**Kick-off: six-axis spray painting arm**

A supplier to builders of paint lines wants a six-axis arm that they can bolt into their own spraying cells. It replaces hand spraying of hung panels and housings. We deliver it on its own stand, with an air spray gun fitted. Plan for 300 a year. It sells in the middle of the market, so cost counts, but not ahead of reliability.

**The work**
- Payload 10 kg at the tool flange; reach 1.5 m from the waist axis to the wrist centre.
- Panels up to 1 m square, hung with their centre 1 m above the floor.
- Waist swing at least ±150°, and wrist bend at least ±100°.
- At least 150°/s on the three main axes and 220°/s on the three wrist axes.
- Return to a taught point within 0.5 mm.

**Fitting in**
- The feet stand within a 600 mm square and may be anchored to concrete.
- At most 250 kg with stand and gun, for the builders' lifting gear.
- Tool flange to ISO 9409-1-50-4-M6.
- The gun has a 16 mm mounting hole and takes paint, atomising air and trigger air through 8 mm hoses. Pressures are set at the stand.
- The builders' cabinet has six 220 V servo drivers and 24 V. Its lead ends in a 72-pole plug, size 16 B.

**Conditions**
- Overspray all day: IP54 at the wrist, IP40 elsewhere. The builders keep it out of zones with explosive vapour.
- It must hold its pose when power fails.
- A runaway at full speed on a main axis must not break the main structure.
- It must still know its position after a year unplugged.

We are a general engineering shop. Our mill has short travel. Longer work goes on a router, which can't run slow tools.

The designer's answer:

## What the weight asks of each axis

The worst static case is the arm stretched level with 10 kg (98 N) on the flange. The flange is then 1.41 m from the shoulder, so the payload asks 98 × 1.41 = 138 N m. The moving links weigh an estimated 56 kg and bring the shoulder to about 490 N m. The elbow holds about 157 N m. With the wrist bent square, the payload asks 98 × 0.115 = 11 N m of roll and bend, and the wrist's own 3 kg brings that to about 13.

The links follow from the reach: the shoulder is 200 mm ahead of the waist, the lower arm is 640 mm, and the forearm is 640 mm on a line 160 mm above the elbow. That gives 200 + 640 + √(640² + 160²) = 1,500 mm. A 510 mm stand puts the shoulder 1,010 mm above the floor, about level with the panel's centre.

## Where the arm and its motors go

| Choice | Taken | Alternative, and why it loses |
|---|---|---|
| Lower arm | One beam beside the shoulder | A fork would have to straddle reducer and motor, 294 mm together |
| Elbow drive | At the elbow | A parallel link from the shoulder saves 7.5 kg × 9.81 × 0.64 = 47 N m, but adds a link and its bearings. The shoulder manages without it |
| Last axis's motor | In the forearm, with belt and mitre gears | In the wrist it is 96 mm long before its plugs, and its leads would flex in the overspray |
| Waist leads | A loop that rolls round the column | The middle is taken by motor and reducer, so leads can't rise on the axis |

## Torque and speed, axis by axis

| Axis | Motor and reduction | Static need, N m | Rated / peak, N m | Speed |
|---|---|---|---|---|
| J1 waist | 1.8 kW, cycloidal 101:1 | none | 600 / 1,500 | 190°/s |
| J2 shoulder | 1.8 kW, cycloidal 101:1 | 490 | 600 / 1,500 | 173°/s |
| J3 elbow | 1 kW, cycloidal 81:1 | 157 | 205 / 610 | 223°/s |
| J4 roll | 400 W, belt 40:50, strain wave 80:1 | 13 | 63 / 137 | 250°/s |
| J5 bend | 200 W, belt, strain wave 80:1 | 13 | 34 / 74 | 270°/s |
| J6 turn | 100 W, belt, mitre gears, strain wave 80:1 | load's offset | 17 / 43 | 336°/s |

J3, for example, gives 3.2 N m × 81 × 0.8 = 207 N m, taken as 205. J6 holds the full payload up to 17 / 98 = 170 mm off its axis. J1's motor turns at about 3,200 rpm of its 3,500.

The reducers bring the output bearings that carry the links. J4's is the tight one: it is allowed 258 N m of tilt and has an estimated 116 at rest. The controller must keep a full payload's acceleration under 1.2 g, which comes on top of its weight: 116 × 2.2 = 255 N m. That leaves 3 N m on an estimate, so the forearm and wrist must be weighed before the limit is set. A larger unit would need a larger elbow nose.

## A wrist without wires

The J5 and J6 motors lie in the forearm, so no wire crosses the bend. J5's reducer sits in one cheek of the fork, a support bearing in the other. J6's belt turns a cross shaft on the bend axis, and mitre gears turn the drive toward the flange. Bending J5 therefore turns J6's input too, and the controller corrects for it.

Twelve M4 screws on a 32 mm circle hold the wrist to J5's output. At 5 kN each and a friction of 0.1 they carry 12 × 5,000 × 0.1 × 0.016 = 96 N m, against a peak of 74.

## Leads and hoses past six joints

The harness lies in a flat sleeve, 36 × 20 mm, in a trough between the base's column and cone. It doubles back in a bend of 70 mm radius, which rolls as the waist turns. It leaves the turret in a 28 mm conduit, runs up inside the lower arm under a cover, and enters the elbow. The J5 and J6 leads go on through the hollow J4 drive and part at couplers under the elbow's rear cover, so the length that twists is changed by itself.

The three hoses hang in a bight beside the stand, run up inside the lower arm and loop to the gun. Regulators for paint and atomising air and the trigger valve sit on the back of the stand. Trigger air has no regulator in the model yet, and needs one there.

## Ending a runaway

J1's stop is an S355 bar, 18 × 24 mm at its root, 32.5 mm from the lug's contact. The drive's peak presses with 1,500 / 0.125 = 12 kN. At this thickness S355 yields at 345 MPa, so the bar yields at its skin at 18 × 24² / 6 × 345 / 32.5 = 18 kN. A runaway of about 420 J bends it, and it is replaced from outside. Its pocket leaves 12 mm on each side; whether that is enough while the drive still pushes has to be calculated, or the bar may strike the cast iron. J2 and J3 have steel blocks between cast shoulders, which keep the blow off the screws. The stress in those castings isn't worked out yet.

## Making 300 a year

At this volume sand patterns pay and dies don't. Cast walls get about 2% draft, and most machined faces 3 mm of stock.

| Pieces | Material | Process |
|---|---|---|
| Legs, rails | S235 tube, 50 × 3 | sawn, welded |
| Top plate, feet | S235, 20 and 10 mm | laser-cut |
| Base | cast iron | sand-cast, milled |
| Turret | ductile iron | sand-cast, milled |
| Lower arm, elbow housing, forearm, wrist body | aluminium A356, ordered in T6 | sand-cast, milled; the forearm's J5 seats line-bored |
| Caps, rear and belt covers | aluminium A356 | sand-cast, faced |
| Waist plate, J4 hub | aluminium 6061-T6 | turned, then milled or drilled |
| Shafts, cartridge, tool flange | steel C45 | turned |
| Clamp rings | steel C45 | laser-cut |
| Gun bracket and bar | aluminium 6061-T6 | milled |
| Gaskets | NBR sheet | cut |

Iron suits the base, which no axis lifts, and the turret, which takes the shoulder's stop blows. Beyond the shoulder weight is dear: J2 has 110 N m in hand, and 11 kg more at the forearm's middle would use it up.

Lower arm and forearm are too long for the mill and go on the router. The router can't turn a boring bar slowly enough for the J5 seats, so an outside shop line-bores both in one set-up with a fine cut, at a price still to be found.

Motors, reducers, belts, bearings, gun and connector are bought.

## Assembly and service

The base is bolted to the stand with its end of the harness tied in, then takes the J1 reducer. The turret, with waist plate and cable guide, is set down with J1 at zero, where the guide's gap passes the stop bar. The J1 motor goes in from above. Shoulder drive, lower arm, elbow, forearm and wrist follow. Then the covers close, and the gun and its hoses go on last. Each axis has a pair of 4 mm holes that line up at zero, so it can be set again after a motor change.

## Check against the brief

| Target | Verdict |
|---|---|
| 10 kg payload | Met statically on every axis with the payload's centre at the flange; acceleration limited by J4's bearing |
| 1.5 m reach | Met, 1,500 mm |
| 1 m panel | Met: with the wrist 900 mm ahead of the waist and 55 mm above the gun, the furthest corner puts it 993 mm from the shoulder, of 1,300 |
| Waist ±150° | Met, ±165° |
| Wrist bend ±100° | Missed with the gun fitted, as no hose run is proven that far, see below; the bare flange bends ±115°, and the gun itself clears at ±100° if turned sideways |
| 150 and 220°/s | Met, slowest 173 and 250 |
| 0.5 mm repeatability | To be tested |
| Feet within 600 mm | Met, 500 mm, but they must be anchored: the loaded arm, stretched level, tips with 490 + 66 × 9.81 × 0.2 = 620 N m, and the weight holds only 225 × 9.81 × 0.25 = 552 |
| 250 kg | Met, estimated 215 kg |
| Flange, gun and plug | Partly met: four M6 on a 50 mm circle, 16 mm gun post, 8 mm hoses, 72-pole inlet size 16 B; trigger air's regulator is missing |
| IP54 / IP40 | To be tested |
| Pose held without power | Spring brakes on all six motors; to be tested |
| Runaway | Not shown: the sums for J1's bar and the J2 and J3 castings come first; then to be tested |
| A year unplugged | Met: one cell gives 8.5 Ah / 0.6 mA = 1.6 years, and there are two |
| Mid-market cost | Not costed; prices for drives, castings and line-boring are needed before release |

Trade-offs I accept:
- The gun's hoses limit J4 and J6. The controller must hold these limits.
- The mass is 22 kg over my own budget of 193 kg, mostly in base and turret.
- The forearm's line-boring needs proving on the first casting.
- Small voids may remain in the cast caps and covers.

## The gun is in the forearm's way

The gun clears the forearm all round only within ±60° of J5. Beyond that the controller keeps it turned sideways or away from the forearm, as it is when it sprays a panel. Sideways, its back end is 180 − 68 = 112 mm from the flange's axis, while the forearm with its belt covers reaches 89 mm, and the bar passes outside the cheeks. So it clears at ±100°, but the need is missed until the hoses follow that far. The length of their loop and the places of its ties have to be worked out, and tried at both ends of the bend with J4 and J6 turned. The same trial gives the limits on J4 and J6 that are set in the controller. The model doesn't have a hose run proven to ±100°.

design.py (build123d, millimetres) builds the pieces and their assembly, and ends with product, the parts list, where each made piece names the folder of its shop programs. Its other words: bodies: what moves as one, the first standing still; joins: how the copies of a body hold; joints: a tree, each at 0 in the pose drawn; couples: gears, screws, belts and cables; cables: drawn only; order: each copy with the way it comes from, and how far; show: about six seconds of the product at work; stands: false if it is held, hung or bolted down; mounted: what a wall, door or bench holds; yearly: how many are made in a year; spec: the ratings, loads, sizes and flows of such a product; drives: what moves each axis; tools: tool points with their payload; unit: two parts of one bought reducer or screw. Part 1 of 5:

FILE: design.py
"""Six-axis spray painting arm, 1.5 m reach, 10 kg, on its stand.

Each link has its own frame, in which the arm reaches toward -y and J2, J3 and J5 lie along x.
"""
import math
from collections import defaultdict, namedtuple
from functools import cache

from build123d import *


# ---------------------------------------------------------------- axes
STAND_H = 510
SHOULDER_H, SHOULDER_OUT = 500, 200  # J2 above the foot, and ahead of J1
ARM_L = 640  # J2 to J3
ELBOW_UP = 160  # J3 to the J4 line
FOREARM_L = 640  # J3 to the wrist centre, along J4
FLANGE_OUT = 115  # wrist centre to the tool flange
POSE = {"J1": 3, "J2": 4, "J3": 2, "J4": 0, "J5": 82, "J6": 55}  # forward and down are positive
TRAVEL = {"J1": (-165, 165), "J2": (-70, 95), "J3": (-75, 85), "J4": (-180, 180), "J5": (-115, 115), "J6": (-360, 360)}

# ---------------------------------------------------------------- shop and standard sizes
DRAFT = 0.02  # slope of cast walls
STOCK = 3  # on cast faces that are machined
LEAD = 0.5  # lead-in chamfer of seats and spigots
FIT = 0.04  # a spigot is this much under its H7 bore
PRESS = 0.01  # interference of a diamond pin's shank, m6, and of a bearing's seats, k5 or m5 and N7; shoulders and circlips locate the bearing
CORD, GROOVE_W, GROOVE_H = 2, 1.6, 2.65  # O-rings: 20% squeeze, in a groove, a recess, or a step at the mouth of a bore
COPPER_T = 1  # sealing rings, DIN 7603
GASKET_T, GASKET_GAP = 1, 0.8  # rubber sheet, free and squeezed
PITCH = {3: 0.5, 4: 0.7, 5: 0.8, 6: 1, 8: 1.25, 10: 1.5, 12: 1.75, 16: 2}  # ISO 261
CLEARANCE = {3: 3.4, 4: 4.5, 5: 5.5, 6: 6.6, 8: 9, 10: 11, 12: 14, 16: 18}
HEAD = {3: (5.5, 2.5), 4: (7, 3), 5: (8.5, 4), 6: (10, 5), 8: (13, 6), 10: (16, 8), 16: (24, 14)}  # ISO 4762: head, key
SINK = {3: 6.5, 4: 8, 5: 10, 6: 11, 8: 14, 10: 17.5, 16: 28}


def top(z, x=0, y=0):
    return Plane((x, y, z), (1, 0, 0), (0, 0, 1))


def bottom(z, x=0, y=0):
    return Plane((x, y, z), (-1, 0, 0), (0, 0, -1))


def right(x, y=0, z=0):
    return Plane((x, y, z), (0, 1, 0), (1, 0, 0))


def left(x, y=0, z=0):
    return Plane((x, y, z), (0, 1, 0), (-1, 0, 0))


def front(y, x=0, z=0):
    return Plane((x, y, z), (1, 0, 0), (0, -1, 0))


def rear(y, x=0, z=0):
    return Plane((x, y, z), (-1, 0, 0), (0, 1, 0))


def radial(r, angle, x, y=0, z=0):
    """A flat at radius r on a barrel along x, turned forward from its top."""
    return Plane(Pos(x, y, z) * Rot(angle, 0, 0) * Pos(0, 0, r))


def polar(r, angle):
    return r * math.cos(math.radians(angle)), r * math.sin(math.radians(angle))


def circle(d, count, start=0):
    return [polar(d / 2, start + 360 * k / count) for k in range(count)]


def corners(x, y):
    return [(x, y), (-x, y), (-x, -y), (x, -y)]


# Machined features. The plane is the face that they enter, and looks out of the metal.
Holes = namedtuple("Holes", "plane at d depth through pitch reamed sink sunk beyond point", defaults=(False, 0, False, 0, 0, 0, 140))
Seat = namedtuple("Seat", "plane steps fits", defaults=((0,),))  # a stepped bore: (diameter, depth) from the widest down, and which steps are fits


def tapped(plane, at, m, depth, through=False):
    return Holes(plane, at, m, depth, through, PITCH[m])


def tapped_in_through_hole(plane, at, m, depth, thickness):
    """The tap's core hole goes right through, and holds the piece on the mill's plate."""
    return Holes(plane, at, round(m - PITCH[m] + 0.01, 1), thickness, True), tapped(plane, at, m, depth)


def clear(plane, at, m, depth, sunk=0):
    """Screw holes. The heads bear on the plane, at the floor of a counterbore that is sunk deep."""
    return Holes(plane, at, CLEARANCE[m], depth, True, sink=SINK[m] if sunk else 0, sunk=sunk)


def reamed(plane, at, d, depth, through=False, beyond=1):
    """beyond: how much deeper than the reamer the drill goes."""
    return Holes(plane, at, d, depth, through, reamed=True, beyond=beyond)


def grease_ports(plane, at, depth, sunk=0):
    """M10 x 1, for plugs to DIN 908."""
    return Holes(plane, at, 10, depth, True, 1, sink=16 if sunk else 0, sunk=sunk)


def zero_hole(plane):
    """Each axis has two, one on each link. They lie parallel, and take a gauge with two pins, only at the axis's zero"""
    return reamed(plane, CENTRE, 4, 4, beyond=0)._replace(point=118)


def sealed(d, mouth, depth):
    """The two steps of a bore with an O-ring at its mouth."""
    return [(d + 2 * GROOVE_W, mouth + GROOVE_H), (d, mouth + depth)]


CENTRE = [(0, 0)]

# ---------------------------------------------------------------- bought drives
Motor = namedtuple("Motor", "frame corner flange spigot lip pcd screw shaft reach key stator brake encoder plug")
MOTOR_1800 = Motor(130, 165, 12, 110, 6, 145, 8, 22, 55, 6, 105, 50, 35, 20)
MOTOR_1000 = Motor(80, 105, 8, 70, 6, 90, 6, 19, 35, 6, 82, 35, 23, 12)
MOTOR_400 = Motor(60, 82, 8, 50, 3, 70, 5, 14, 30, 5, 68, 30, 23, 12)
MOTOR_200 = MOTOR_400._replace(stator=44, brake=26, encoder=30)
MOTOR_100 = Motor(40, 55, 6, 30, 2.5, 46, 4, 8, 25, 3, 45, 28, 23, 12)
SOCKET_AT = (0.2, 0.32)  # power and encoder sockets on the brake's back, in frames

# The flange stands on z = 0 with the spigot below it and the body above; the output's face is at "face".
# An O-ring of the bore "face_ring" keeps the grease from leaving over that face.
Reducer = namedtuple("Reducer", "od flange spigot below body above out face bore screw holes out_screw out_holes dowel face_ring")
RV_60 = Reducer(183, 22, 150, 20, 150, 40, 128, 48, 37, 8, circle(168, 16), 10, circle(88, 12, 15), [(0, 56)], 60)
RV_25 = Reducer(138, 18, 113, 28, 113, 25, 94, 33, 32, 6, circle(126, 12, 15), 8, circle(66, 8, 22.5), [(0, 39)], 48)
WAVE_25 = Reducer(115, 9, 90, 27.5, 90, 17, 76, 21, 36, 4, circle(102, 12), 4, circle(57, 12), [], 0)
WAVE_20 = Reducer(90, 6, 0, 0, 70, 34, 58, 39, 25, 4, circle(80, 8, 22.5), 4, circle(32, 12, 15), [], 48)
WAVE_17 = Reducer(79, 6, 48, 5, 63, 29, 54, 33, 21, 3, circle(71, 8), 4, circle(44, 8, 22.5), [], 30)
PILOT = 6  # a cycloidal carrier enters its link this far
WAVE_PILOT = 3
HOLLOW_BORE, HOLLOW_D, HOLLOW_END, HOLLOW_HOLES = 29, 42, 33.5, circle(36.5, 6)  # input end of the J4 unit
Pinion = namedtuple("Pinion", "hub start neck stem tip head")  # along the shaft from the motor's face
PINION_60, PINION_25 = Pinion(35, 10, 62, 22, 100, 93), Pinion(30, 9, 48, 18, 98, 83)  # these pass through their reducer from behind
SHORT_PINION_60 = PINION_60._replace(neck=59, tip=77, head=68)  # J1's enters from the output side
PINION_FACE, MESH_DEPTH = 16, 4  # a cycloidal reducer's spur gears begin this far under its output face
SEAL_60, SEAL_25 = (35, 52, 7), (30, 47, 7)  # DIN 3760 A
BEARING_698, BEARING_6806, BEARING_6812 = (8, 19, 6), (30, 42, 7), (60, 78, 10)  # all 2RS, with C3 clearance
Circlip = namedtuple("Circlip", "d thickness groove slot width lug hole gap")
SHAFT_CLIP_30, SHAFT_CLIP_60 = Circlip(30, 1.5, 28.6, 1.6, 3.5, 5, 2, 4.2), Circlip(60, 2, 57, 2.15, 5.8, 7.4, 2.5, 6.3)  # DIN 471
BORE_CLIP_19 = Circlip(19, 1, 20, 1.1, 2.2, 4.1, 2, 5)  # DIN 472
DIAMOND_PLAY, DIAMOND_LAND = 0.02, 0.2  # a diamond pin's head is this much under its H7 hole (f7), and its two lands are this share of its diameter wide
CLAMP_RINGS = {"J2": (62, 114, 5), "J3": (44, 86, 5), "J5": (24, 39.5, 1)}  # steel between a reducer's screws and cast aluminium: bore, outside, thickness

BELT_PITCH, BELT_W, BELT_BACK, BELT_LAND = 3, 9, 0.8, 0.38  # HTD 3M
BELT_TOOTH = [(0.35, 1.15), (0.65, 0.94), (0.88, 0.55), (1, 0)]
PULLEY_HUB_L, PULLEY_RIM, PULLEY_FACE, PULLEY_GROOVE = 7.5, 1.2, 10.3, 1.3
PULLEY_UP = 7  # hub above the face that the slide lies on
Pulley = namedtuple("Pulley", "teeth bore hub key flanged")
PULLEY_30, PULLEY_40 = Pulley(30, 8, 20, 3, True), Pulley(40, 14, 28, 5, True)
PLAIN_30, PLAIN_40, PLAIN_50 = PULLEY_30._replace(flanged=False), PULLEY_40._replace(flanged=False), Pulley(50, 30, 42, 3, False)  # a slack belt slides off these
Belt = namedtuple("Belt", "teeth centres small large")
BELT_4, BELT_5, BELT_6 = Belt(88, 64.32, PULLEY_40, PLAIN_50), Belt(110, 105, PULLEY_40, PLAIN_40), Belt(149, 178.5, PULLEY_30, PLAIN_30)
MITRE_TEETH, MITRE_MODULE, MITRE_FACE, MITRE_BACK, MITRE_HUB, MITRE_SCREW = 20, 1, 4.5, 20, 16, 16
MITRE_FLANK = [(0.92, -1.5), (0.88, -0.6), (0.73, 0), (0.54, 0.5), (0.3, 1)]  # half thickness, height over the pitch cone

# ---------------------------------------------------------------- stand
STAND_W, TUBE, TUBE_WALL, TUBE_R = 400, 50, 3, 4
TABLE_W, TABLE_T, TABLE_R, TABLE_HOLE = 410, 20, 5, 180
FOOT_W, FOOT_T, FOOT_AT, ANCHOR_AT = 110, 10, 195, 33
LOW_RAIL_Z = 125
LEG_AT, LEG_L, RAIL_L = (STAND_W - TUBE) / 2, STAND_H - TABLE_T - FOOT_T, STAND_W - 2 * TUBE
BASE_BOLTS, BASE_PINS = corners(160, 160), [(170, -115), (-170, -115)]
TABLE_HOLES = [tapped(top(TABLE_T), BASE_BOLTS, 16, TABLE_T, True), reamed(top(TABLE_T), BASE_PINS, 10, 12, beyond=0.1)]
VALVE_PLATE, VALVE_PLATE_AT = (200, 120, 4), rear(STAND_W / 2, -40, 415)
VALVE_AT, VALVE_EARS, VALVE_PORT = [(-65, -25), (0, -25), (65, -25)], [(-24, 0), (24, 0)], (0, 40, 16)
VALVE_TAPS = tapped(top(VALVE_PLATE[2]), [(x + u, y + v) for x, y in VALVE_AT for u, v in VALVE_EARS], 4, VALVE_PLATE[2], True)
STAND_EARTH = tapped(top(VALVE_PLATE[2]), [(-32, 0)], 4, VALVE_PLATE[2], True)

# ---------------------------------------------------------------- base
WAIST_R, BASE_H = 146, 203
BASE_FOOT = [(180, 70, 60), (190, 112, 30), (190, 160, 10), (160, 190, 10), (112, 190, 30), (70, 180, 60)]  # one corner
BASE_FOOT_T, BASE_PAD_T = 18, 26
BASE_PAD = [(187, 122, 6), (187, 159, 8), (159, 187, 8), (122, 187, 6), (122, 150, 8), (150, 122, 8)]
BASE_CONE = [(0, 0), (171, 0), (147, 160, 100), (WAIST_R, BASE_H + STOCK), (0, BASE_H + STOCK)]
# The deck for the J1 reducer stands on a closed column. Round the column lies the trough in which the harness rolls
DECK_Z, DECK_UNDER, CUP_DEPTH, TROUGH_Z = 163, 126, 26, 14
BASE_CELLAR = [(0, -10), (106, -10), (94, DECK_UNDER, 4), (0, DECK_UNDER)]
TROUGH = [(95, DECK_Z + STOCK, 2), (103, DECK_UNDER), (113, TROUGH_Z, 6), (162, TROUGH_Z, 6), (141, 160)]
BASE_WELL = [(0, 140), (71, 140, 3), (72, DECK_Z + STOCK), *TROUGH, (138, BASE_H + 10), (0, BASE_H + 10)]
WAIST_SLOT = (105, 30, 24)  # the harness's window in the waist plate: radius, width and angle
LOOP_W, LOOP_T, LOOP_EDGE = 36, 20, 8  # the harness in its flat sleeve: width, thickness and corner radius
SADDLE, SADDLE_SCREW, SADDLE_SLOT = (14, 24, 9), 11, (6, 2)  # the saddles that its ends are tied to
SADDLE_HOLE = clear(top(3), [(0, SADDLE_SCREW)], 4, 3, SADDLE[2] - 3)
GUIDE_Z, GUIDE_T, GUIDE_R, GUIDE_GAP = 175, 2, (98, 135), 32  # the ring that the upper run lies under; it is open this many degrees each side of the window
HORN_R, HORN_END = 116, 15  # its horn keeps the rising leads inside the stop bar's tip, and ends beside the bar so that the turret can be set down
GUIDE_POSTS, STANDOFF_D = [polar(107, 90 + angle) for angle in (38, 98, 158, -158, -98, -38)], 7.1
UPPER_RUN, LOWER_RUN = (118, GUIDE_Z - LOOP_T / 2), (132, TROUGH_Z + LOOP_T / 2 + 1)  # radius and height
UPPER_TIE, LOWER_TIE, LOOP_BEND = 48, 54, 156  # degrees from the back, with J1 at zero
LINER_T, LINER_ARC = 0.5, (66, 290)
UPPER_SADDLE, LOWER_SADDLE = (Rot(0, 0, angle + 90) * side(z, run[0]).location * Rot(0, 0, 180) for angle, side, z, run in ((UPPER_TIE, bottom, GUIDE_Z, UPPER_RUN), (LOWER_TIE, top, TROUGH_Z, LOWER_RUN)))
GUIDE_HOLE = clear(Plane(UPPER_SADDLE).offset(GUIDE_Z), SADDLE_HOLE.at, 4, GUIDE_T)
TROUGH_TAP = tapped(Plane(LOWER_SADDLE), SADDLE_HOLE.at, 4, TROUGH_Z, True)

STOP_BAR_W, STOP_BAR_H, STOP_BAR_Y, STOP_ROOT_Y, STOP_RELIEF_W = 24, 18, (118, 202), 158, 48
STOP_BAR = [(7, STOP_BAR_Y[0], 1), (STOP_BAR_W / 2, 138), (STOP_BAR_W / 2, STOP_BAR_Y[1], 7)]  # one side
STOP_COVER, STOP_COVER_Y, STOP_SCREWS = (58, 72, 2), 172, [(0, 172), (0, 191)]
STOP_BOSS = (96, 82, 8)
STOP_BAR_Z, STOP_PLAY = BASE_H - STOP_COVER[2] - STOP_BAR_H, 0.2  # every stop has this play between its shoulders
STOP_BAR_HOLES, STOP_BAR_TAPS = clear(top(STOP_BAR_H), STOP_SCREWS, 10, STOP_BAR_H), tapped(top(STOP_BAR_Z), STOP_SCREWS, 10, 18)
J1_ZERO = zero_hole(front(-WAIST_R - 0.3, 0, BASE_H - 8))
BOX_W, BOX_H, BOX_Y, PANEL_Z, BOX_WINDOW = 176, 176, 215, 95, (128, 108)
PANEL, PANEL_SCREWS = (156, 136, 4), corners(71, 61)
PANEL_AT = rear(BOX_Y, 0, PANEL_Z)
BASE_HOLES = clear(top(BASE_PAD_T), BASE_BOLTS, 16, BASE_PAD_T, 4)
BASE_JACKS = tapped(top(BASE_PAD_T + 2), corners(133, 170), 12, BASE_PAD_T + 2, True)  # for lifting eyes, which are taken out after setting down
BASE_PORTS = grease_ports(bottom(DECK_UNDER + 1), [(-50, 0)], DECK_Z - CUP_DEPTH - DECK_UNDER - 1, 2)  # J1's grease goes in under the reducer
DECK_SEAT = Seat(top(DECK_Z + STOCK), [(200, STOCK), *sealed(RV_60.spigot, STOCK, CUP_DEPTH)], (1, 2))
BASE_UNDER = [BASE_PORTS, reamed(bottom(0), BASE_PINS, 10, BASE_FOOT_T, True), TROUGH_TAP]
BASE_ABOVE = [*tapped_in_through_hole(top(DECK_Z), RV_60.holes, RV_60.screw, 17, DECK_Z - DECK_UNDER), BASE_HOLES, BASE_JACKS, STOP_BAR_TAPS]
BASE_EARTH = tapped(PANEL_AT, [(45, -82), (8, -82)], 4, 7)
BASE_BEHIND = [tapped(PANEL_AT, PANEL_SCREWS, 5, 11), BASE_EARTH]

# What the connector plate carries, in its own frame
INLET_AT, INLET_CUT, INLET_SCREWS = (0, -27), (86, 35), corners(51.5, 16)  # heavy-duty connector, size 16 B
CELL_D, CELL_L, CELLS_AT = 26, 50, (21, 24)  # ER26500
PAD_T, PAD_GAP = 5, 3.4  # foam, free and squeezed
STRAP_T, STRAP_W, STRAP_H, STRAP_SPAN, STRAP_EAR, STRAP_SCREW = 1, 24, CELL_D + PAD_GAP, 54, 41, 36
BOARD, BOARD_AT, BOARD_SCREWS, BOARD_UP = (36, 46, 1.6), (-43, 25), [(13, 18), (-13, -18)], 5
BOARD_SOCKETS = [(-9, 13), (-9, -4), (9, -13)]  # cell A, cell B, encoders
PANEL_GLAND = Holes(top(PANEL[2]), [(56, 44)], 12, PANEL[2], True, 1.5)  # for the trigger valve's lead
EARTH_TAP = tapped(top(PANEL[2]), [(-56, -4), (58, 2)], 4, PANEL[2], True)  # one screw inside, one outside
PANEL_TAPS = [PANEL_GLAND, EARTH_TAP, tapped(top(PANEL[2], *INLET_AT), INLET_SCREWS, 4, PANEL[2], True),
              tapped(top(PANEL[2], *CELLS_AT), circle(2 * STRAP_SCREW, 2), 3, PANEL[2], True),
              tapped(top(PANEL[2], *BOARD_AT), [(-x, y) for x, y in BOARD_SCREWS], 3, PANEL[2], True)]

# Strain relief: a tie binds the leads to a notched tongue, whose face is y = 0
COUPLER = (10, 8.5, 26)  # a mated plug and socket; four of them part the wrist's leads from the arm's
HARNESS, WRIST_LEADS = (45, 17), (2 * COUPLER[0], 2 * COUPLER[1])  # width and height of the bundles
TIE_W, TIE_T, TIE_UP, INLET_BACK = 4.8, 1.2, 13, 18
TONGUE_T, TONGUE_W, TONGUE_H, TONGUE_NECK, TONGUE_NOTCH, TONGUE_FOOT = 2, 24, 22, 16, 6, 22
TONGUE_HOLES = clear(top(TONGUE_T), [(-6.5, -15), (6.5, -15)], 4, TONGUE_T)

# ---------------------------------------------------------------- waist plate and turret
WAIST_Z, TURRET_Z, WAIST_TOP, TURRET_PILOT, PILOT_PLAY = BASE_H + 2, 245, 248, 244, 0.15
CARRIER_Z, WAIST_SEAL_Z = WAIST_Z + PILOT, WAIST_Z + PILOT + 22
J1_MOTOR_Z = CARRIER_Z - MESH_DEPTH - PINION_FACE + SHORT_PINION_60.tip
SPACER_T, SPACER_BLANK, SPACER_BORE, SPACER_CORNER = J1_MOTOR_Z - WAIST_TOP, 170, 90, 22  # under the J1 motor
WIPER = (280, 291, 3)  # felt, squeezed into the gap over the base's rim
TURRET_SCREWS, TURRET_PIN = circle(264, 12, 15), [(0, -140)]
PIN_BOSS, PIN_BLEND, PIN_BOSS_TOP, WAIST_BLANK = 14, 11, 280, 310


def motor_bore(z, depth):
    """The profile of the J1 motor's seat under the face z, with its O-ring's step."""
    r = MOTOR_1800.spigot / 2
    return [(r + GROOVE_W, z, -LEAD), (r + GROOVE_W, z - GROOVE_H), (r, z - GROOVE_H), (r, z - depth)]


WAIST_PLATE = [(RV_60.out / 2, WAIST_Z, -1), (WAIST_BLANK / 2, WAIST_Z), (WAIST_BLANK / 2, TURRET_Z), ((TURRET_PILOT - PILOT_PLAY) / 2, TURRET_Z),
               ((TURRET_PILOT - PILOT_PLAY) / 2, WAIST_TOP, -LEAD), *motor_bore(WAIST_TOP, 7), (20, WAIST_TOP - 7, -LEAD), (20, WAIST_SEAL_Z), (SEAL_60[1] / 2, WAIST_SEAL_Z),
               (SEAL_60[1] / 2, CARRIER_Z + GROOVE_W, -LEAD), (RV_60.face_ring / 2 + CORD, CARRIER_Z + GROOVE_W), (RV_60.face_ring / 2 + CORD, CARRIER_Z), (RV_60.out / 2, CARRIER_Z)]
MOTOR_SPACER = [((MOTOR_1800.spigot - FIT) / 2, -MOTOR_1800.lip, -LEAD), ((MOTOR_1800.spigot - FIT) / 2, 0), (SPACER_BLANK / 2, 0), (SPACER_BLANK / 2, SPACER_T),
                *motor_bore(SPACER_T, 7), (SPACER_BORE / 2, SPACER_T - 7), (SPACER_BORE / 2, -MOTOR_1800.lip)]
SPACER_HOLES = clear(top(SPACER_T), circle(MOTOR_1800.pcd, 4, 45), MOTOR_1800.screw, SPACER_T)
POCKET_CORNER, STOP_EDGE = 4.5, 3
LUG, LUG_SUNK, STOP_R = (24, 26, 36), 16, 121  # the lugs of J1 and J2 stand in pockets, whose walls take the blow
LUG_HOLES, LUG_TAP = clear(top(LUG[2] - 11), CENTRE, 10, LUG[2] - 11, 11), 18
WAIST_LUG_AT, WAIST_POCKET = Plane((0, -STOP_R, WAIST_Z + LUG_SUNK), (0, 1, 0), (0, 0, -1)), (LUG[0] + 8, LUG[1] + STOP_PLAY, POCKET_CORNER)
WAIST_CARRIER_HOLES = clear(top(CARRIER_Z + 16), RV_60.out_holes, RV_60.out_screw, 16, 14)
WAIST_TURRET_HOLES = clear(bottom(TURRET_Z - 28), TURRET_SCREWS, 8, 28, 12)
WAIST_MOTOR_HOLES = tapped_in_through_hole(top(WAIST_TOP), SPACER_HOLES.at, MOTOR_1800.screw, 17, WAIST_TOP - WAIST_Z)
WAIST_TIE_TAPS = tapped(top(WAIST_TOP, 0, WAIST_SLOT[0] - HARNESS[1] / 2), TONGUE_HOLES.at, 4, 8)
WAIST_GUIDE_HOLES = clear(top(WAIST_Z + 35), GUIDE_POSTS, 4, 35, WAIST_TOP - WAIST_Z - 35)
WAIST_ABOVE = [WAIST_CARRIER_HOLES, *WAIST_MOTOR_HOLES, WAIST_TIE_TAPS, WAIST_GUIDE_HOLES, reamed(top(TURRET_Z), TURRET_PIN, 8, 10)]
WAIST_UNDER = [WAIST_TURRET_HOLES, tapped(WAIST_LUG_AT, CENTRE, 10, LUG_TAP), reamed(bottom(CARRIER_Z), RV_60.dowel, 8, 10)]
# Air and old grease leave J1 from under the motor's seal, between the screws, to the back of the rim
DRAIN_TURN, DRAIN_SLOPE = Rot(0, 0, 150), 15
WAIST_PORT = grease_ports(Plane(DRAIN_TURN * right(WAIST_R - 4, 0, 230).location), CENTRE, 10, 4)._replace(through=False)
WAIST_DRAINS = [Holes(WAIST_PORT.plane, CENTRE, 9, 70), Holes(Plane(DRAIN_TURN * Pos(24, 0, CARRIER_Z + 5.5) * Rot(0, -90 - DRAIN_SLOPE, 0)), CENTRE, 6.5, 51)]
WAIST_ZERO = zero_hole(front(TURRET_PIN[0][1] - PIN_BOSS, 0, WAIST_Z + 10))

SHOULDER = (-SHOULDER_OUT, SHOULDER_H)
HUB_X, RIM_X = -100, -98  # the lower arm's faces, and the barrels' rims beside them
BARREL_R, CAP_X, TURRET_WALL = 101, 114, 8
CAP_OUTLINE = [(*SHOULDER, 98), (-128, 412, 62)]  # round the motor, and the lobe for its leads
NECK = [(250, -56, 86, 3, 135), (300, -62, 85, 3, 134), (350, -80, 84, 3, 127), (400, -116, 79, 2, 118), (453, -178, 70, 0, 110)]  # z; y and radius of nose and of back
NECK_TOP, NECK_CROWN, NECK_EDGE, NECK_BLEND = 452, 1500, 9, 10
TURRET_RING = [(0, TURRET_Z - STOCK), (WAIST_R, TURRET_Z - STOCK), (WAIST_R, 270, 4), (0, 282)]
TURRET_BRIM, BRIM_BACK = [(0, 248), (138, 248), (160, 256, 4), (160, 272, 5), (0, 287)], 22
LID_Z, LID_COLLAR, LID_T, LID, LID_OPENING = 462, 20, 3, (96, 73), (84.5, 67.5)  # radius, and the flat toward the shoulder
LID_GASKET_T, LID_GAP = 3, 2.4  # free and squeezed
LID_SCREWS = [polar(90.5, 90 + 67.5 * k) for k in range(-2, 3)]
CARRIER_X = HUB_X - PILOT
J2_SEAT_X, J2_MOTOR_X, J2_FLOOR = CARRIER_X + RV_60.face, -2, 25
J2_SEAT = Seat(left(RIM_X, *SHOULDER), [(RV_60.od + 2, J2_SEAT_X - RIM_X), *sealed(RV_60.spigot, J2_SEAT_X - RIM_X, J2_FLOOR),
                                        (SEAL_60[1], J2_SEAT_X - RIM_X + J2_FLOOR + 8), (40, J2_MOTOR_X - RIM_X - 6)], (1, 2, 3))
J2_MOTOR_SEAT = Seat(right(J2_MOTOR_X + STOCK, *SHOULDER), [(MOTOR_1800.corner + 2, STOCK), *sealed(MOTOR_1800.spigot, STOCK, 7)], (1, 2))
J2_FILLER = grease_ports(radial(BARREL_R, -56, J2_SEAT_X + J2_FLOOR - 5.5, *SHOULDER), CENTRE, BARREL_R - RV_60.spigot / 2 + 0.5)  # behind the reducer
# A stop block lies between the shoulders of its pad, with its nose toward -x; the screws only keep it there.
BLOCK, BLOCK_NOSE, BLOCK_SCREWS = (54, 20, 18), 35, [(-9, 0), (9, 0)]
BLOCK_HOLES = clear(top(14), BLOCK_SCREWS, 8, 14, BLOCK[2] - 14)
BLOCK_PAD, PAD_FLARE, BUFFER = (38, 46, 12), 12, (14, 16, 8)
J2_STOPS = [radial(103, angle, RIM_X + BLOCK_PAD[0] / 2, *SHOULDER) for angle in (123, -32)]
J2_ZERO = zero_hole(radial(BARREL_R - 1.8, 70, RIM_X + 9, *SHOULDER))
GLAND_THREAD, GLAND_BORE, GLAND_L, GLAND_BOSS, CONDUIT_D = 32, 24, 34, 48, 28
TURRET_GLAND = Holes(left(-136, -20, 338), CENTRE, GLAND_THREAD, 24, True, 1.5)
CAP_WALL, CAP_GROOVE = 4, 11
CAP_SIDES = [(0, 0), (58, -1.5), (83, -33)]  # height, and growth of the outline
CAP_ROOM = [(-1, -CAP_WALL), (56, -CAP_WALL - 1.5), (79, -34.5)]
CAP_SCREW_WAYS = [(0, 180), (0, 60), (1, 0), (1, 250)]  # circle of the outline, and angle on it
CAP_SCREWS = [(CAP_OUTLINE[k][0] + polar(CAP_OUTLINE[k][2] - 6, a)[0], CAP_OUTLINE[k][1] + polar(CAP_OUTLINE[k][2] - 6, a)[1]) for k, a in CAP_SCREW_WAYS]
CAP_HOLES = clear(top(8), CAP_SCREWS, 5, 8, 3)
TURRET_UNDER = [tapped(bottom(TURRET_Z), TURRET_SCREWS, 8, 15), reamed(bottom(TURRET_Z), [(-x, y) for x, y in TURRET_PIN], 8, 11)]
TURRET_SEAT = Seat(bottom(TURRET_Z), [(TURRET_PILOT, 4)])
TURRET_LEFT = [tapped(left(J2_SEAT_X, *SHOULDER), RV_60.holes, RV_60.screw, 16), TURRET_GLAND]
TURRET_RIGHT = [tapped(right(J2_MOTOR_X, *SHOULDER), circle(MOTOR_1800.pcd, 4, 45), 8, 16), tapped(right(CAP_X), CAP_SCREWS, 5, 11)]
TURRET_ABOVE = [tapped(top(LID_Z), LID_SCREWS, 5, 11)]
TURRET_STOP_TAPS = [tapped(plane, BLOCK_SCREWS, 8, 11, True) for plane in J2_STOPS]

# ---------------------------------------------------------------- lower arm
HUB_R = (99, 80)  # at J2, at J3
BEAM_HALF, BEAM_BLEND, BEAM_EDGE = (78, 66), 200, 10
BOW_R, BOW_X, BOW_Z = 1500, -241, 300  # the outer face's arc, and its crest
BOW = Plane((BOW_X + BOW_R, 0, BOW_Z), (1, 0, 0), (0, 1, 0))
BEAM_OUTSIDE = [(400, -110), (7, -110), (-1, 0, 900), (7, 110), (400, 110)]  # sections swept round the bow: depth under the crest, y
BEAM_INSIDE = [(400, -110), (65, -110), (104, -50, 25), (106, 0), (104, 50, 25), (65, 110), (400, 110)]
CHANNEL = [(11, -52, 6), (11, 52, 6), (89, 52, 16), (89, -52, 16)]
WINDOW_HALF, POCKET_R, POCKET_TAIL = 36, (78, 59), (150, 500)
WEB_X = (-128, -124)  # where the carrier screws bear
ARM_COVER_W, ARM_COVER_T, ARM_COVER_R, ARM_COVER_ARC = 104, 3, BOW_R + 1, (-6.5, 8)
ARM_COVER_SCREWS = [(angle, y) for angle in (-5.8, -1.4, 2.9, 7.3) for y in (-44, 44)]
ARM_COVER_SPOTS = [Plane(Pos(BOW.origin) * Rot(0, angle - 90, 0) * Pos(0, y, ARM_COVER_R)) for angle, y in ARM_COVER_SCREWS]
ARM_COVER_TAPS = [tapped(plane, CENTRE, 5, 12, True) for plane in ARM_COVER_SPOTS]
ARM_HUBS = [(0, RV_60, WEB_X[0]), (ARM_L, RV_25, WEB_X[1])]
ARM_SEATS = [Seat(right(HUB_X, 0, z), [(unit.out, PILOT), (unit.face_ring + 2 * CORD, PILOT + GROOVE_W)]) for z, unit, web in ARM_HUBS]
ARM_SPOTS = [Seat(left(web - STOCK, 0, z), [(unit.out - 6, STOCK)], ()) for z, unit, web in ARM_HUBS]
ARM_HOLES = [clear(left(web, 0, z), unit.out_holes, unit.out_screw, CARRIER_X - web) for z, unit, web in ARM_HUBS]
ARM_PORTS = [grease_ports(left(web, 0, z), CENTRE, CARRIER_X - GROOVE_W - web) for z, unit, web in ARM_HUBS]  # the old grease leaves here
ARM_PINS = [reamed(right(CARRIER_X, 0, z), [(u, -v) for u, v in unit.dowel], 8, 10, beyond=0.1) for z, unit, web in ARM_HUBS]
CLIP_X, CLIP_Y, CLIP_Z, CLIP_REACH, CLIP_T = -166, -12, (190, 450), 26, 2  # clips for conduit and hoses
ARM_CLIP_TAPS = [tapped(left(CLIP_X, CLIP_Y, z), CENTRE, 6, 13) for z in CLIP_Z]
ARM_LUG_AT, ARM_POCKET = radial(HUB_R[0] - 2 - LUG_SUNK, 213, HUB_X - 1 - LUG[0] / 2), (LUG[1] + STOP_PLAY, LUG_SUNK + 12, POCKET_CORNER)
ARM_POCKET_AT = Plane(ARM_LUG_AT.location * right(LUG[0] / 2 + 1, 0, ARM_POCKET[1] / 2).location)
J3_STOPS = [Plane(radial(HUB_R[1] + 3, angle, HUB_X - BLOCK_PAD[0] / 2, 0, ARM_L).location * Rot(0, 0, 180)) for angle in (100, -100)]
ARM_STOP_TAPS = [tapped(ARM_LUG_AT, CENTRE, 10, LUG_TAP), *(tapped(plane, BLOCK_SCREWS, 8, 14) for plane in J3_STOPS)]
ARM_ZEROS = [zero_hole(radial(r, angle, HUB_X - 9, 0, z)) for r, angle, z in zip(HUB_R, (70, 45), (0, ARM_L))]

# ---------------------------------------------------------------- elbow
ELBOW_R, ELBOW_WALL, ELBOW_BLEND = 80, 7, 14
ELBOW_NECK = [(0, 0), (74, 0), (69, 130), (0, 130)]
SLANT, SLANT_X = 16, 100  # the cap's joint
ELBOW_CAP_AT = Plane((SLANT_X, 0, 0), (0, 1, 0), (math.cos(math.radians(SLANT)), 0, -math.sin(math.radians(SLANT))))
ELBOW_CAP = [(60, 0, 79), (103, 0, 78), (143, 7, 68)]  # x, centre height, radius
ELBOW_CAP_SCREWS = corners(53, 48)
ELBOW_GASKET = [(0, 2.5, 77.5), (0, -3.5, 77.5)]
ELBOW_CAP_HOLES = clear(top(8), ELBOW_CAP_SCREWS, 4, 8, 50)
NOSE_Y, NOSE_R, BULKHEAD_Y, BULKHEAD_T = -98, (66, 70), 104, 12
ELBOW_BOX = [  # y, and the corners of the section with their radii
    (-72, [(0, 86), (42, 88, 12), (77, 134, 12), (65, 208, 14), (32, 234, 12), (0, 235), (-32, 234, 12), (-65, 208, 14), (-75, 134, 12), (-42, 88, 12)]),
    (-24, [(0, 86), (50, 88, 12), (90, 132, 12), (75, 217, 14), (41, 267, 10), (0, 268), (-41, 267, 10), (-73, 214, 14), (-82, 132, 12), (-47, 88, 12)]),
    (72, [(0, 86), (66, 88, 12), (116, 127, 10), (95, 234, 14), (44, 267, 10), (0, 268), (-44, 267, 10), (-88, 224, 14), (-97, 127, 12), (-58, 88, 12)]),
    (BULKHEAD_Y + STOCK, [(0, 88), (62, 90, 12), (106, 128, 10), (88, 231, 14), (44, 266, 10), (0, 267), (-44, 266, 10), (-84, 224, 14), (-92, 128, 12), (-56, 90, 12)])]
ELBOW_LUG_W, ELBOW_LUG_TOP, ELBOW_LUG_LEAN = 20, 98, Rot(-5, 0, 0)
ELBOW_PAD_AT, ELBOW_PAD = radial(ELBOW_R, 72, 0), (14, 28)
ELBOW_ZEROS = [zero_hole(radial(ELBOW_R - 1.8, 45, RIM_X + 9)), zero_hole(left(-NOSE_R[0] - 1.6, NOSE_Y + 10, ELBOW_UP))]  # J3, J4
J3_SEAT_X, J3_MOTOR_X, J3_FLOOR = CARRIER_X + RV_25.face, -4, 32
J3_SEAT = Seat(left(RIM_X), [(RV_25.od + 2, J3_SEAT_X - RIM_X), *sealed(RV_25.spigot, J3_SEAT_X - RIM_X, J3_FLOOR),
                             (SEAL_25[1], J3_SEAT_X - RIM_X + J3_FLOOR + 8), (35, J3_MOTOR_X - RIM_X - 6)], (1, 2, 3))
J3_MOTOR_SEAT = Seat(right(J3_MOTOR_X + STOCK), [(MOTOR_1000.corner + 2, STOCK), *sealed(MOTOR_1000.spigot, STOCK, 7)], (1, 2))
J3_FILLER = grease_ports(radial(ELBOW_R, -120, J3_SEAT_X + J3_FLOOR - 5.5), CENTRE, ELBOW_R - RV_25.spigot / 2 + 0.5)  # behind the reducer
J4_SEAT_Y, J4_SEAT_L = -80, 28
J4_SEAT = Seat(front(NOSE_Y, 0, ELBOW_UP), [(WAVE_25.od + 2, J4_SEAT_Y - NOSE_Y), (WAVE_25.spigot, J4_SEAT_Y - NOSE_Y + J4_SEAT_L + 1)], (1,))
TUBE_SEAT = Seat(rear(BULKHEAD_Y, 0, ELBOW_UP), [(BEARING_6806[1] - PRESS, BEARING_6806[2]), (39, BULKHEAD_T + 1)])
LEAD_HOLE_AT, LEAD_HOLE = (-42, 136), 25  # the wrist's leads pass the bulkhead here
ELBOW_GLAND = Holes(left(RIM_X, 40, 170), CENTRE, GLAND_THREAD, 22, True, 1.5)
ELBOW_CLIP_TAP = tapped(Plane((-63, 10, 244.5), (0, -1, 0), (-4, 0, 3)), CENTRE, 6, 12, True)  # holds the hoses over the elbow
REAR_OUTLINE = [(-p[0], *p[1:]) for p in ELBOW_BOX[-1][1][::-1] if p[0]]
REAR_SIDES = [(0, 0), (52, -5), (70, -22)]
REAR_ROOM = [(-1, -CAP_WALL), (50, -CAP_WALL - 5), (66, -24)]
REAR_SCREWS, REAR_SCREW_WAYS = [(-94, 130), (-80, 224), (76, 218), (83, 132)], (195, 145, 30, -20)
REAR_HOLES = clear(top(8), REAR_SCREWS, 5, 8, 3)
ELBOW_LEFT = [tapped(left(J3_SEAT_X), RV_25.holes, RV_25.screw, 14), ELBOW_GLAND]
ELBOW_RIGHT = [tapped(right(J3_MOTOR_X), circle(MOTOR_1000.pcd, 4, 45), 6, 14)]
ELBOW_FRONT = [tapped(front(J4_SEAT_Y, 0, ELBOW_UP), WAVE_25.holes, WAVE_25.screw, 9)]
ELBOW_CAP_TAPS = tapped(ELBOW_CAP_AT, ELBOW_CAP_SCREWS, 4, 10)

# ---------------------------------------------------------------- J4 hub, tubes and forearm
HUB_Y, ROOT_Y, ROOT_R, ROOT_T, ROOT_PILOT = J4_SEAT_Y - WAVE_25.face, -115, 62, 14, 72
ROOT_STOCK = 5.5  # the root is cast this much thicker, so that the gate feeds the ribs all round it
ROOT_SCREWS, ROOT_PIN, HUB_T = circle(104, 6, 30), [(52, 0)], HUB_Y - ROOT_Y
GUARD_D, GUARD_WALL, GUARD_END = 22, 1, 136
J4_HUB = [(19, 0), (WAVE_25.out / 2, 0), (WAVE_25.out / 2, -WAVE_PILOT, -LEAD), (44, -WAVE_PILOT, -LEAD), (44, -1), (ROOT_R, -1, -LEAD), (ROOT_R, HUB_T, -LEAD),
          ((ROOT_PILOT - FIT) / 2, HUB_T), ((ROOT_PILOT - FIT) / 2, HUB_T + 4, -LEAD), ((GUARD_D + FIT) / 2, HUB_T + 4, -LEAD), ((GUARD_D + FIT) / 2, 2, -LEAD), (19, 2)]
J4_HUB_HOLES = clear(top(11), WAVE_25.out_holes, WAVE_25.out_screw, 11, HUB_T + 4 - 11)
J4_HUB_FRONT = [J4_HUB_HOLES, tapped(top(HUB_T), ROOT_SCREWS, 6, HUB_T + 1, True), reamed(top(HUB_T), ROOT_PIN, 6, 6)]
J4_ZERO = zero_hole(left(-ROOT_R, 0, HUB_T / 2))
DRIVE_TUBE_Y, DRIVE_TUBE_L, DRIVE_TUBE_BORE = J4_SEAT_Y + HOLLOW_END, 177, 25
DRIVE_TUBE = [(DRIVE_TUBE_BORE / 2, 0), (HOLLOW_D / 2, 0), (HOLLOW_D / 2, -4, -LEAD), (24, -4, -LEAD), (24, 6, -LEAD), (15 + PRESS / 2, 6),
              (15 + PRESS / 2, DRIVE_TUBE_L, -LEAD), (DRIVE_TUBE_BORE / 2, DRIVE_TUBE_L)]
TUBE_CLIP_Z = BULKHEAD_Y - DRIVE_TUBE_Y + 0.5  # the reducer locates the tube, so its bearing has end play
DRIVE_TUBE_HOLES = clear(top(6), HOLLOW_HOLES, 3, 6)
TUBE_KEY_DEPTH = 1.7  # a small key, for the thin wall
TUBE_KEY_SEAT = Plane((PLAIN_50.bore / 2 - TUBE_KEY_DEPTH, 0, DRIVE_TUBE_L - 10), (0, 0, 1), (1, 0, 0))
FOREARM_NECK = [(-124, 58, 58, 57), (-185, 51, 51, 50), (-255, 44, 44, 43), (-320, 47, 44, 40), (-385, 58, 48, 32), (-450, 65, 54, 24), (-535, 67, 58, 16)]  # y, half width, half height, corner
FOREARM_ROOM = [(-105, 32, 32, 31), (-185, 36, 36, 35), (-255, 36, 36, 35), (-320, 38, 36, 32), (-385, 41, 39, 22), (-450, 41, 44, 16), (-571, 41, 47, 14)]
FLUTE_W, FLUTE_R, FLUTE_END = 13, 45.5, -262
CHEEK = [(-FOREARM_L, 0, 55), (-520, 0, 61), (-435, 0, 42), (-520, 0, 61)]  # the circles that a cheek and its cover wrap
CHEEK_X, FLOOR_X, FORK_X, CHEEK_RIM = 71, 52, 42, 8
FORK_ROOT = [(56, 18), (80, 70)]  # behind the wrist centre, and height: room for the wrist's swing
FORK_WALL, BOSS_R, BOSS_X = 7, 51, -24
MOTOR_WINDOW = [(-566, 31, 5), (-503, 31, 5), (-503, 20, 2), (-424, 20, 6)]  # upper half, as cored
COVER_SIDES, COVER_ROOM = [(0, 0), (6, -0.3), (17, -11)], [(-1, -11), (9, -12), (13.5, -16)]
COVER_SCREW_WAYS = [(0, 180), (0, 100), (1, 90), (2, 60), (2, -60), (1, -90), (0, -100)]
COVER_SCREWS = [(CHEEK[k][0] + polar(CHEEK[k][2] - 4, a)[0], polar(CHEEK[k][2] - 4, a)[1]) for k, a in COVER_SCREW_WAYS]
COVER_HOLES = clear(top(5), COVER_SCREWS, 3, 5, 12)
ROOT_HOLES = Holes(front(ROOT_Y - ROOT_T), ROOT_SCREWS, 7, ROOT_T, True, sink=10.6, sunk=2)
ROOT_SEAT = Seat(rear(ROOT_Y), [(ROOT_PILOT, 5)])
ROOT_PIN_HOLE = reamed(rear(ROOT_Y), [(-x, z) for x, z in ROOT_PIN], 6, 7, beyond=0.1)
J5_SEAT = Seat(left(-FLOOR_X, -FOREARM_L), [(WAVE_20.body, FLOOR_X + BOSS_X + 1)])
SUPPORT_SEAT = Seat(right(FLOOR_X, -FOREARM_L), [(BEARING_6812[1] - PRESS, FLOOR_X - FORK_X + 1)])
J5_ZERO = zero_hole(top(BOSS_R + 0.3, -35, -FOREARM_L))

# Belt stages. Each frame lies under the slide, on the motor's axis, with x toward the driven pulley.
Slide = namedtuple("Slide", "motor outline slots")
SLIDE_60 = Slide(MOTOR_400, [(30, 46, 3), (-14, 46, 3), (-30, 32, 3)], [(18, 39), (-5, 39), (-5, -39), (18, -39)])
SLIDE_40 = Slide(MOTOR_100, [(21, 38, 2), (-21, 34, 3)], corners(10, 27))
SLIDE_T, SLIDE_PLAY = 6, 4
TENSIONER, TENSIONER_GAP, TENSIONER_Y, TENSIONER_SCREWS = (10, 26, 10), 4, 33, [(0, -8), (0, 8)]
TENSIONER_HOLES = clear(top(TENSIONER[2]), TENSIONER_SCREWS, 4, TENSIONER[2])
TENSIONER_TAP = tapped(right(TENSIONER[0] / 2, 0, 5), CENTRE, 4, TENSIONER[0], True)
STAGE_4 = Plane((0, BULKHEAD_Y, ELBOW_UP + BELT_4.centres), (0, 0, -1), (0, 1, 0))
STAGE_5 = Plane((-FLOOR_X, BELT_5.centres - FOREARM_L, 0), (0, -1, 0), (-1, 0, 0))
STAGE_6 = Plane((FLOOR_X, BELT_6.centres - FOREARM_L, 0), (0, -1, 0), (1, 0, 0))
J4_WINDOW = (67, 64)
MOTOR_WAYS = [(STAGE_5, (68, 66, 4.5)), (STAGE_6, (60, 44, 4.5))]  # the cored windows are milled out where the motors pass
MOTOR_WAY_DEPTH = 21  # right through the walls of the motor bay


def tensioner_at(slide):
    return Pos(slide.outline[0][0] + TENSIONER_GAP + TENSIONER[0] / 2, TENSIONER_Y)


def stage_taps(stage, slide):
    return [tapped(stage, slide.slots, 4, 7.1), tapped(Plane(stage.location * tensioner_at(slide)), TENSIONER_SCREWS, 4, 7.1)]


ELBOW_TIE_TAPS = tapped(rear(BULKHEAD_Y, LEAD_HOLE_AT[0], LEAD_HOLE_AT[1] - WRIST_LEADS[1] / 2), TONGUE_HOLES.at, 4, 7.1)
ELBOW_BEHIND = [*stage_taps(STAGE_4, SLIDE_60), tapped(rear(BULKHEAD_Y), REAR_SCREWS, 5, 9.3), ELBOW_TIE_TAPS, Holes(rear(BULKHEAD_Y, *LEAD_HOLE_AT), CENTRE, LEAD_HOLE, BULKHEAD_T, True)]
FOREARM_LEFT = [*stage_taps(STAGE_5, SLIDE_60), tapped(J5_SEAT.plane, WAVE_20.holes, WAVE_20.screw, 9.5), tapped(left(-CHEEK_X), COVER_SCREWS, 3, 8)]
FOREARM_RIGHT = [*stage_taps(STAGE_6, SLIDE_40), tapped(right(CHEEK_X), COVER_SCREWS, 3, 8)]

# ---------------------------------------------------------------- wrist
WRIST_R, WRIST_BACK, WRIST_Y = 40, 39, -70
WRIST_X, WRIST_CLEAR_R = (-22, 35), 54
WRIST_HUB = [(0, WRIST_X[0] - STOCK), (48, WRIST_X[0] - STOCK), (47, -8, 6), (34, -4), (34, WRIST_X[1] + STOCK), (0, WRIST_X[1] + STOCK)]
WRIST_BORE, WRIST_FLOOR, ADAPTER_D, ADAPTER_RIM = 40, -16, 30, (59, 64.5)  # the rim stays 0.5 short of the reducer's spigot
CARTRIDGE_SCREWS, CARTRIDGE_END = circle(49, 6), 57
SHAFT_D, SHAFT_BEARINGS, SHAFT_KEYS, KEY = 8, (24, 49), (14.5, 69), (10, 3, 3)  # along the shaft from the wrist centre; DIN 6885 A
KEY_DEPTH = 1.8
JOURNAL, BEARING_SEAT = (SHAFT_D + PRESS) / 2, BEARING_698[1] / 2 + 0.01  # radii: k5; H7, a slip fit with retaining compound
SHAFT_CLIP_Z, CARTRIDGE_RING_Z = SHAFT_BEARINGS[0] - BORE_CLIP_19.slot, 28
SHAFT_COLLAR, SHIM = 10.4, (8, 14, 0.2)  # DIN 988; the shim is chosen to set a mitre gear's backlash or the wave generator's depth
SLEEVE_L = SHAFT_BEARINGS[0] - MITRE_BACK - SHIM[2]
SLEEVE = [(4.1, 0), (SHAFT_COLLAR / 2, 0), (SHAFT_COLLAR / 2, SLEEVE_L), (4.1, SLEEVE_L)]
GENERATOR_SPAN = (SHAFT_BEARINGS[1] + BEARING_698[2] + SLEEVE_L + SHIM[2], 88)  # the J6 wave generator's hub
END_WASHER = (4.3, 12, 1)  # ISO 7093


def shaft_profile(end):
    collar = SHAFT_BEARINGS[0] + BEARING_698[2], SHAFT_BEARINGS[1]
    return [(0, 8), (JOURNAL, 8, -LEAD), (JOURNAL, collar[0]), (SHAFT_COLLAR / 2, collar[0]), (SHAFT_COLLAR / 2, collar[1]), (JOURNAL, collar[1]), (JOURNAL, end, -LEAD), (0, end)]


CROSS_SHAFT, GEAR_SHAFT = shaft_profile(79), shaft_profile(GENERATOR_SPAN[1] - 0.5)
GEAR_SHAFT_TAP = tapped(top(GEAR_SHAFT[-1][1]), CENTRE, 4, 8)

GEAR_SHAFT_BORE = [(8, CARTRIDGE_END), (8, 55), (BEARING_SEAT, 55), (BEARING_SEAT, 21, -LEAD)]
CARTRIDGE = [((WRIST_BORE - FIT) / 2, 21, -LEAD), ((WRIST_BORE - FIT) / 2, WRIST_X[1]), (32.5, WRIST_X[1], -LEAD), (32.5, FORK_X, -LEAD),
             (30 + PRESS / 2, FORK_X), (30 + PRESS / 2, CARTRIDGE_END, -LEAD), *GEAR_SHAFT_BORE]
CARTRIDGE_HOLES = clear(top(CARTRIDGE_END), CARTRIDGE_SCREWS, 4, CARTRIDGE_END - WRIST_X[1])
ADAPTER = [((ADAPTER_D - FIT) / 2, 21, -LEAD), ((ADAPTER_D - FIT) / 2, ADAPTER_RIM[0]), (23.8, ADAPTER_RIM[0], -LEAD), (23.8, ADAPTER_RIM[1], -LEAD),
           (12, ADAPTER_RIM[1], -LEAD), (12, CARTRIDGE_END), *GEAR_SHAFT_BORE]
ADAPTER_HOLES = clear(top(ADAPTER_RIM[0] + 2.5), circle(39, 4, 45), 3, 2.5, 3)
WRIST_LEFT_SEAT = Seat(left(WRIST_X[0]), [(WAVE_20.out, WAVE_PILOT)])
WRIST_GROOVE = (WAVE_20.face_ring - 1, WAVE_20.face_ring + 4.5)
WRIST_RIGHT_SEAT = Seat(right(WRIST_X[1]), [(WRIST_BORE, WRIST_X[1] - WRIST_FLOOR)])
WRIST_FRONT_SEAT = Seat(front(WRIST_Y), [*sealed(WAVE_17.spigot, 0, -WRIST_Y - ADAPTER_RIM[0]), (ADAPTER_D, 58)], (0, 1, 2))  # the adapter's bore opens fully into the cross bore
WRIST_HOLES = clear(right(WRIST_FLOOR), WAVE_20.out_holes, WAVE_20.out_screw, WRIST_FLOOR - WRIST_X[0] - WAVE_PILOT)
WRIST_RIGHT = [tapped(right(WRIST_X[1]), CARTRIDGE_SCREWS, 4, 10)]
WRIST_FRONT = [tapped(front(WRIST_Y), WAVE_17.holes, WAVE_17.screw, 8), tapped(front(-ADAPTER_RIM[0]), ADAPTER_HOLES.at, 3, 7)]
WRIST_ZEROS = [zero_hole(top(47.5, -15)), zero_hole(bottom(-WRIST_R, 0, -49))]  # J5, J6
WRIST_PORT = grease_ports(top(WRIST_R - 2.5, 0, -4), CENTRE, 20, 11)
FLANGE_T, FLANGE_D, FLANGE_RECESS = FLANGE_OUT + WRIST_Y - WAVE_17.face, 63, 31.5  # ISO 9409-1-50-4-M6
FLANGE_SCREWS, FLANGE_PIN = circle(50, 4, 45), [(0, -25)]
TOOL_FLANGE = [(0, 6), (FLANGE_RECESS / 2, 6), (FLANGE_RECESS / 2, 0, -LEAD), (FLANGE_D / 2, 0, -LEAD), (FLANGE_D / 2, FLANGE_T + WAVE_PILOT, -LEAD),
               (WAVE_17.out / 2, FLANGE_T + WAVE_PILOT, -LEAD), (WAVE_17.out / 2, FLANGE_T),
               (WAVE_17.face_ring / 2 + CORD, FLANGE_T), (WAVE_17.face_ring / 2 + CORD, FLANGE_T - GROOVE_W), (0, FLANGE_T - GROOVE_W)]
FLANGE_HOLES = clear(bottom(6), WAVE_17.out_holes, WAVE_17.out_screw, FLANGE_T - 6, 6)
FLANGE_FACE = [FLANGE_HOLES, tapped(bottom(0), FLANGE_SCREWS, 6, 8.5), reamed(bottom(0), FLANGE_PIN, 6, 7)]
J6_ZERO = zero_hole(rear(FLANGE_D / 2, 0, 6))

# ---------------------------------------------------------------- gun and bracket; z = 0 is the flange's face, and the gun points to -y
BRACKET_T, BRACKET_SPIGOT = 20, 4
BRACKET = [(22, 32, 2), (32, 22, 2), (32, -30, 4), (20, -55, 10), (20, -112, 3)]  # one side
BAR_W, BAR_T, BAR_Y, HEEL_L, HEEL_H = 36, 8, (-205, -42), 16, 24
BAR_SCREWS, POST_Y, POST_D, POST_H = [(0, -75), (0, -100)], -180, 16, 72
BRACKET_HOLES = clear(bottom(-13), FLANGE_SCREWS, 6, 13, BRACKET_T - 13)
BRACKET_ABOVE = [tapped(top(0), BAR_SCREWS, 6, BRACKET_T, True), reamed(top(0), FLANGE_PIN, 6, 6)]
BAR_HOLES, BAR_POST_HOLE = clear(top(BAR_T), BAR_SCREWS, 6, BAR_T), clear(bottom(0), [(0, POST_Y)], 8, BAR_T)
GUN_POST = [(0, 0), (POST_D / 2, 0, -LEAD), (POST_D / 2, POST_H, -1), (0, POST_H)]  # bright bar, h9
GUN_POST_TAP = tapped(bottom(0), CENTRE, 8, 16)
GUN_Z, GUN_W = 60, 32
GUN_BODY = [(22, -19, 3), (22, 19, 3), (-12, 19), (-20, 31, 3), (-48, 17, 3), (-48, -17, 3), (-20, -19)]  # from the side, about its mounting hole
GUN_CYLINDER = [(0, 20), (19, 20), (19, 30), (21, 30), (21, 50, 3), (8, 52), (8, 56), (12, 56), (12, 68, 2), (0, 68)]
GUN_VALVE = [(0, 0), (5, 0), (5, 44), (7, 44), (7, 58, 1), (0, 58)]
NOZZLE_THREAD = Holes(rear(-48), CENTRE, 28, 8, pitch=1)
AIR_CAP = [(0, 56), (14, 56), (14, 48), (19, 48, 1), (19, 62, 2), (14, 63), (12, 68), (2, 69), (1.5, 71), (0, 71)]
AIR_HORN = [(7, -66), (16, -62), (15, -78, 1), (11, -78, 1)]
GUN_PORTS = [bottom(-17, 0, -38), left(-GUN_W / 2, 13, -9), Plane((-12, 26, -14), z_dir=(-6, 0, -7))]  # paint, atomising air, trigger air
GUN_PORT_L, HOSE_D, HOSES_D, HOSE_REACH = 18, 8, 17, 20


# ================================================================ shapes that several pieces use
def outline(points, grow=0):
    """A face through corners (x, y), anticlockwise if it is to grow. A third number rounds the corner, or chamfers it if negative."""
    spots = [Vector(*p[:2]) for p in points]
    if grow:
        outward = [(b - a).normalized().cross(Vector(0, 0, 1)) for a, b in zip(spots, spots[1:] + spots[:1])]
        spots = [p + (outward[k - 1] + outward[k]) * (grow / (1 + outward[k - 1].dot(outward[k]))) for k, p in enumerate(spots)]
    with BuildSketch() as sketch:
        with BuildLine():
            Polyline(spots, close=True)
        make_face()
        for spot, point in zip(spots, points):
            if len(point) > 2:
                (fillet if point[2] > 0 else chamfer)(sketch.vertices().sort_by_distance(spot)[0], abs(point[2]))
    face = sketch.face()
    return face if face.normal_at().Z > 0 else -face


def oblong(width, height, r):
    return outline([(x, y, r) for x, y in corners(width / 2, height / 2)])


def about_x(half):
    return half + [(p[0], -p[1], *p[2:]) for p in half[::-1]]


def about_y(half):
    return half + [(-p[0], *p[1:]) for p in half[::-1]]


def wrap(circles, grow=0):
    """The face that a band makes round circles (x, y, radius), taken anticlockwise."""
    discs = [(Vector(x, y), r + grow) for x, y, r in circles]
    pairs = list(zip(discs, discs[1:] + discs[:1]))
    ways = [math.degrees(math.atan2((b - a).Y, (b - a).X) - math.acos((p - q) / (b - a).length)) for (a, p), (b, q) in pairs]
    with BuildSketch() as sketch:
        with BuildLine():
            for k, ((a, p), (b, q)) in enumerate(pairs):
                on, off = ways[k - 1], ways[k]
                ThreePointArc(*(a + Vector(polar(p, angle)) for angle in (on, on + (off - on) % 360 / 2, off)))
                Line(a + Vector(polar(p, off)), b + Vector(polar(q, off)))
        make_face()
    return sketch.face()


def faired(face, points=24):
    """The same section with one spline for its edge, which lofts and blends without creases."""
    edge = face.outer_wire()
    start = edge.param_at_point((0, face.bounding_box().max.Y, 0))
    way = math.copysign(1, -(edge % start).X)
    return Face(Wire(Edge.make_spline([edge @ ((start + way * k / points) % 1) for k in range(points)], periodic=True, parameters=list(range(points + 1)))))


def turned(plane, profile):
    """A profile of (radius, height) revolved about the plane's normal."""
    with BuildPart() as body:
        revolve(Plane(plane.origin, plane.x_dir, -plane.y_dir) * outline(profile), Axis(plane.origin, plane.z_dir))
    return body.part


def rod(plane, d, start, end, end_d=None):
    return turned(plane, [(0, start), (d / 2, start), ((end_d or d) / 2, end), (0, end)])


def ring(plane, bore, d, start, end):
    return turned(plane, [(bore / 2, start), (d / 2, start), (d / 2, end), (bore / 2, end)])


def prism(plane, face, start, end):
    with BuildPart() as body:
        extrude(plane.offset(start) * face, end - start, dir=plane.z_dir)
    return body.part


def hexagon(flats):
    return outline(circle(flats / math.cos(math.pi / 6), 6))


def barrel(plane, r, start, end):
    """A cast barrel with draft to both sides of its parting."""
    return turned(plane, [(0, start), (r + DRAFT * start, start), (r, 0), (r - DRAFT * end, end), (0, end)])


def cable_slot(r, width, angle):
    with BuildSketch() as sketch:
        SlotArc(Edge.make_three_point_arc(*(polar(r, 90 + k * angle / 2) for k in (-1, 0, 1))), width)
    return sketch.face()


def stop_pad(plane):
    with BuildPart() as pad:
        loft([plane.offset(z) * oblong(BLOCK_PAD[0] + wider / 4, BLOCK_PAD[1] + wider, 3) for z, wider in ((-10, PAD_FLARE), (BLOCK_PAD[2], 0))])
    return pad.part


def stop_slot(pad):
    """Between the shoulders of a pad: the plane of its mouth, its section and its length."""
    mouth = Plane(pad.location * left(-BLOCK_PAD[0] / 2, 0, BLOCK_PAD[2]).location)
    return mouth, oblong(BLOCK[1] + STOP_PLAY, 2 * BLOCK_PAD[2], POCKET_CORNER), BLOCK_PAD[0] + 1.5


def slot_pads(pads):
    for mouth, section, length in map(stop_slot, pads):
        add(prism(mouth, section, -length, 2 * STOCK), mode=Mode.SUBTRACT)
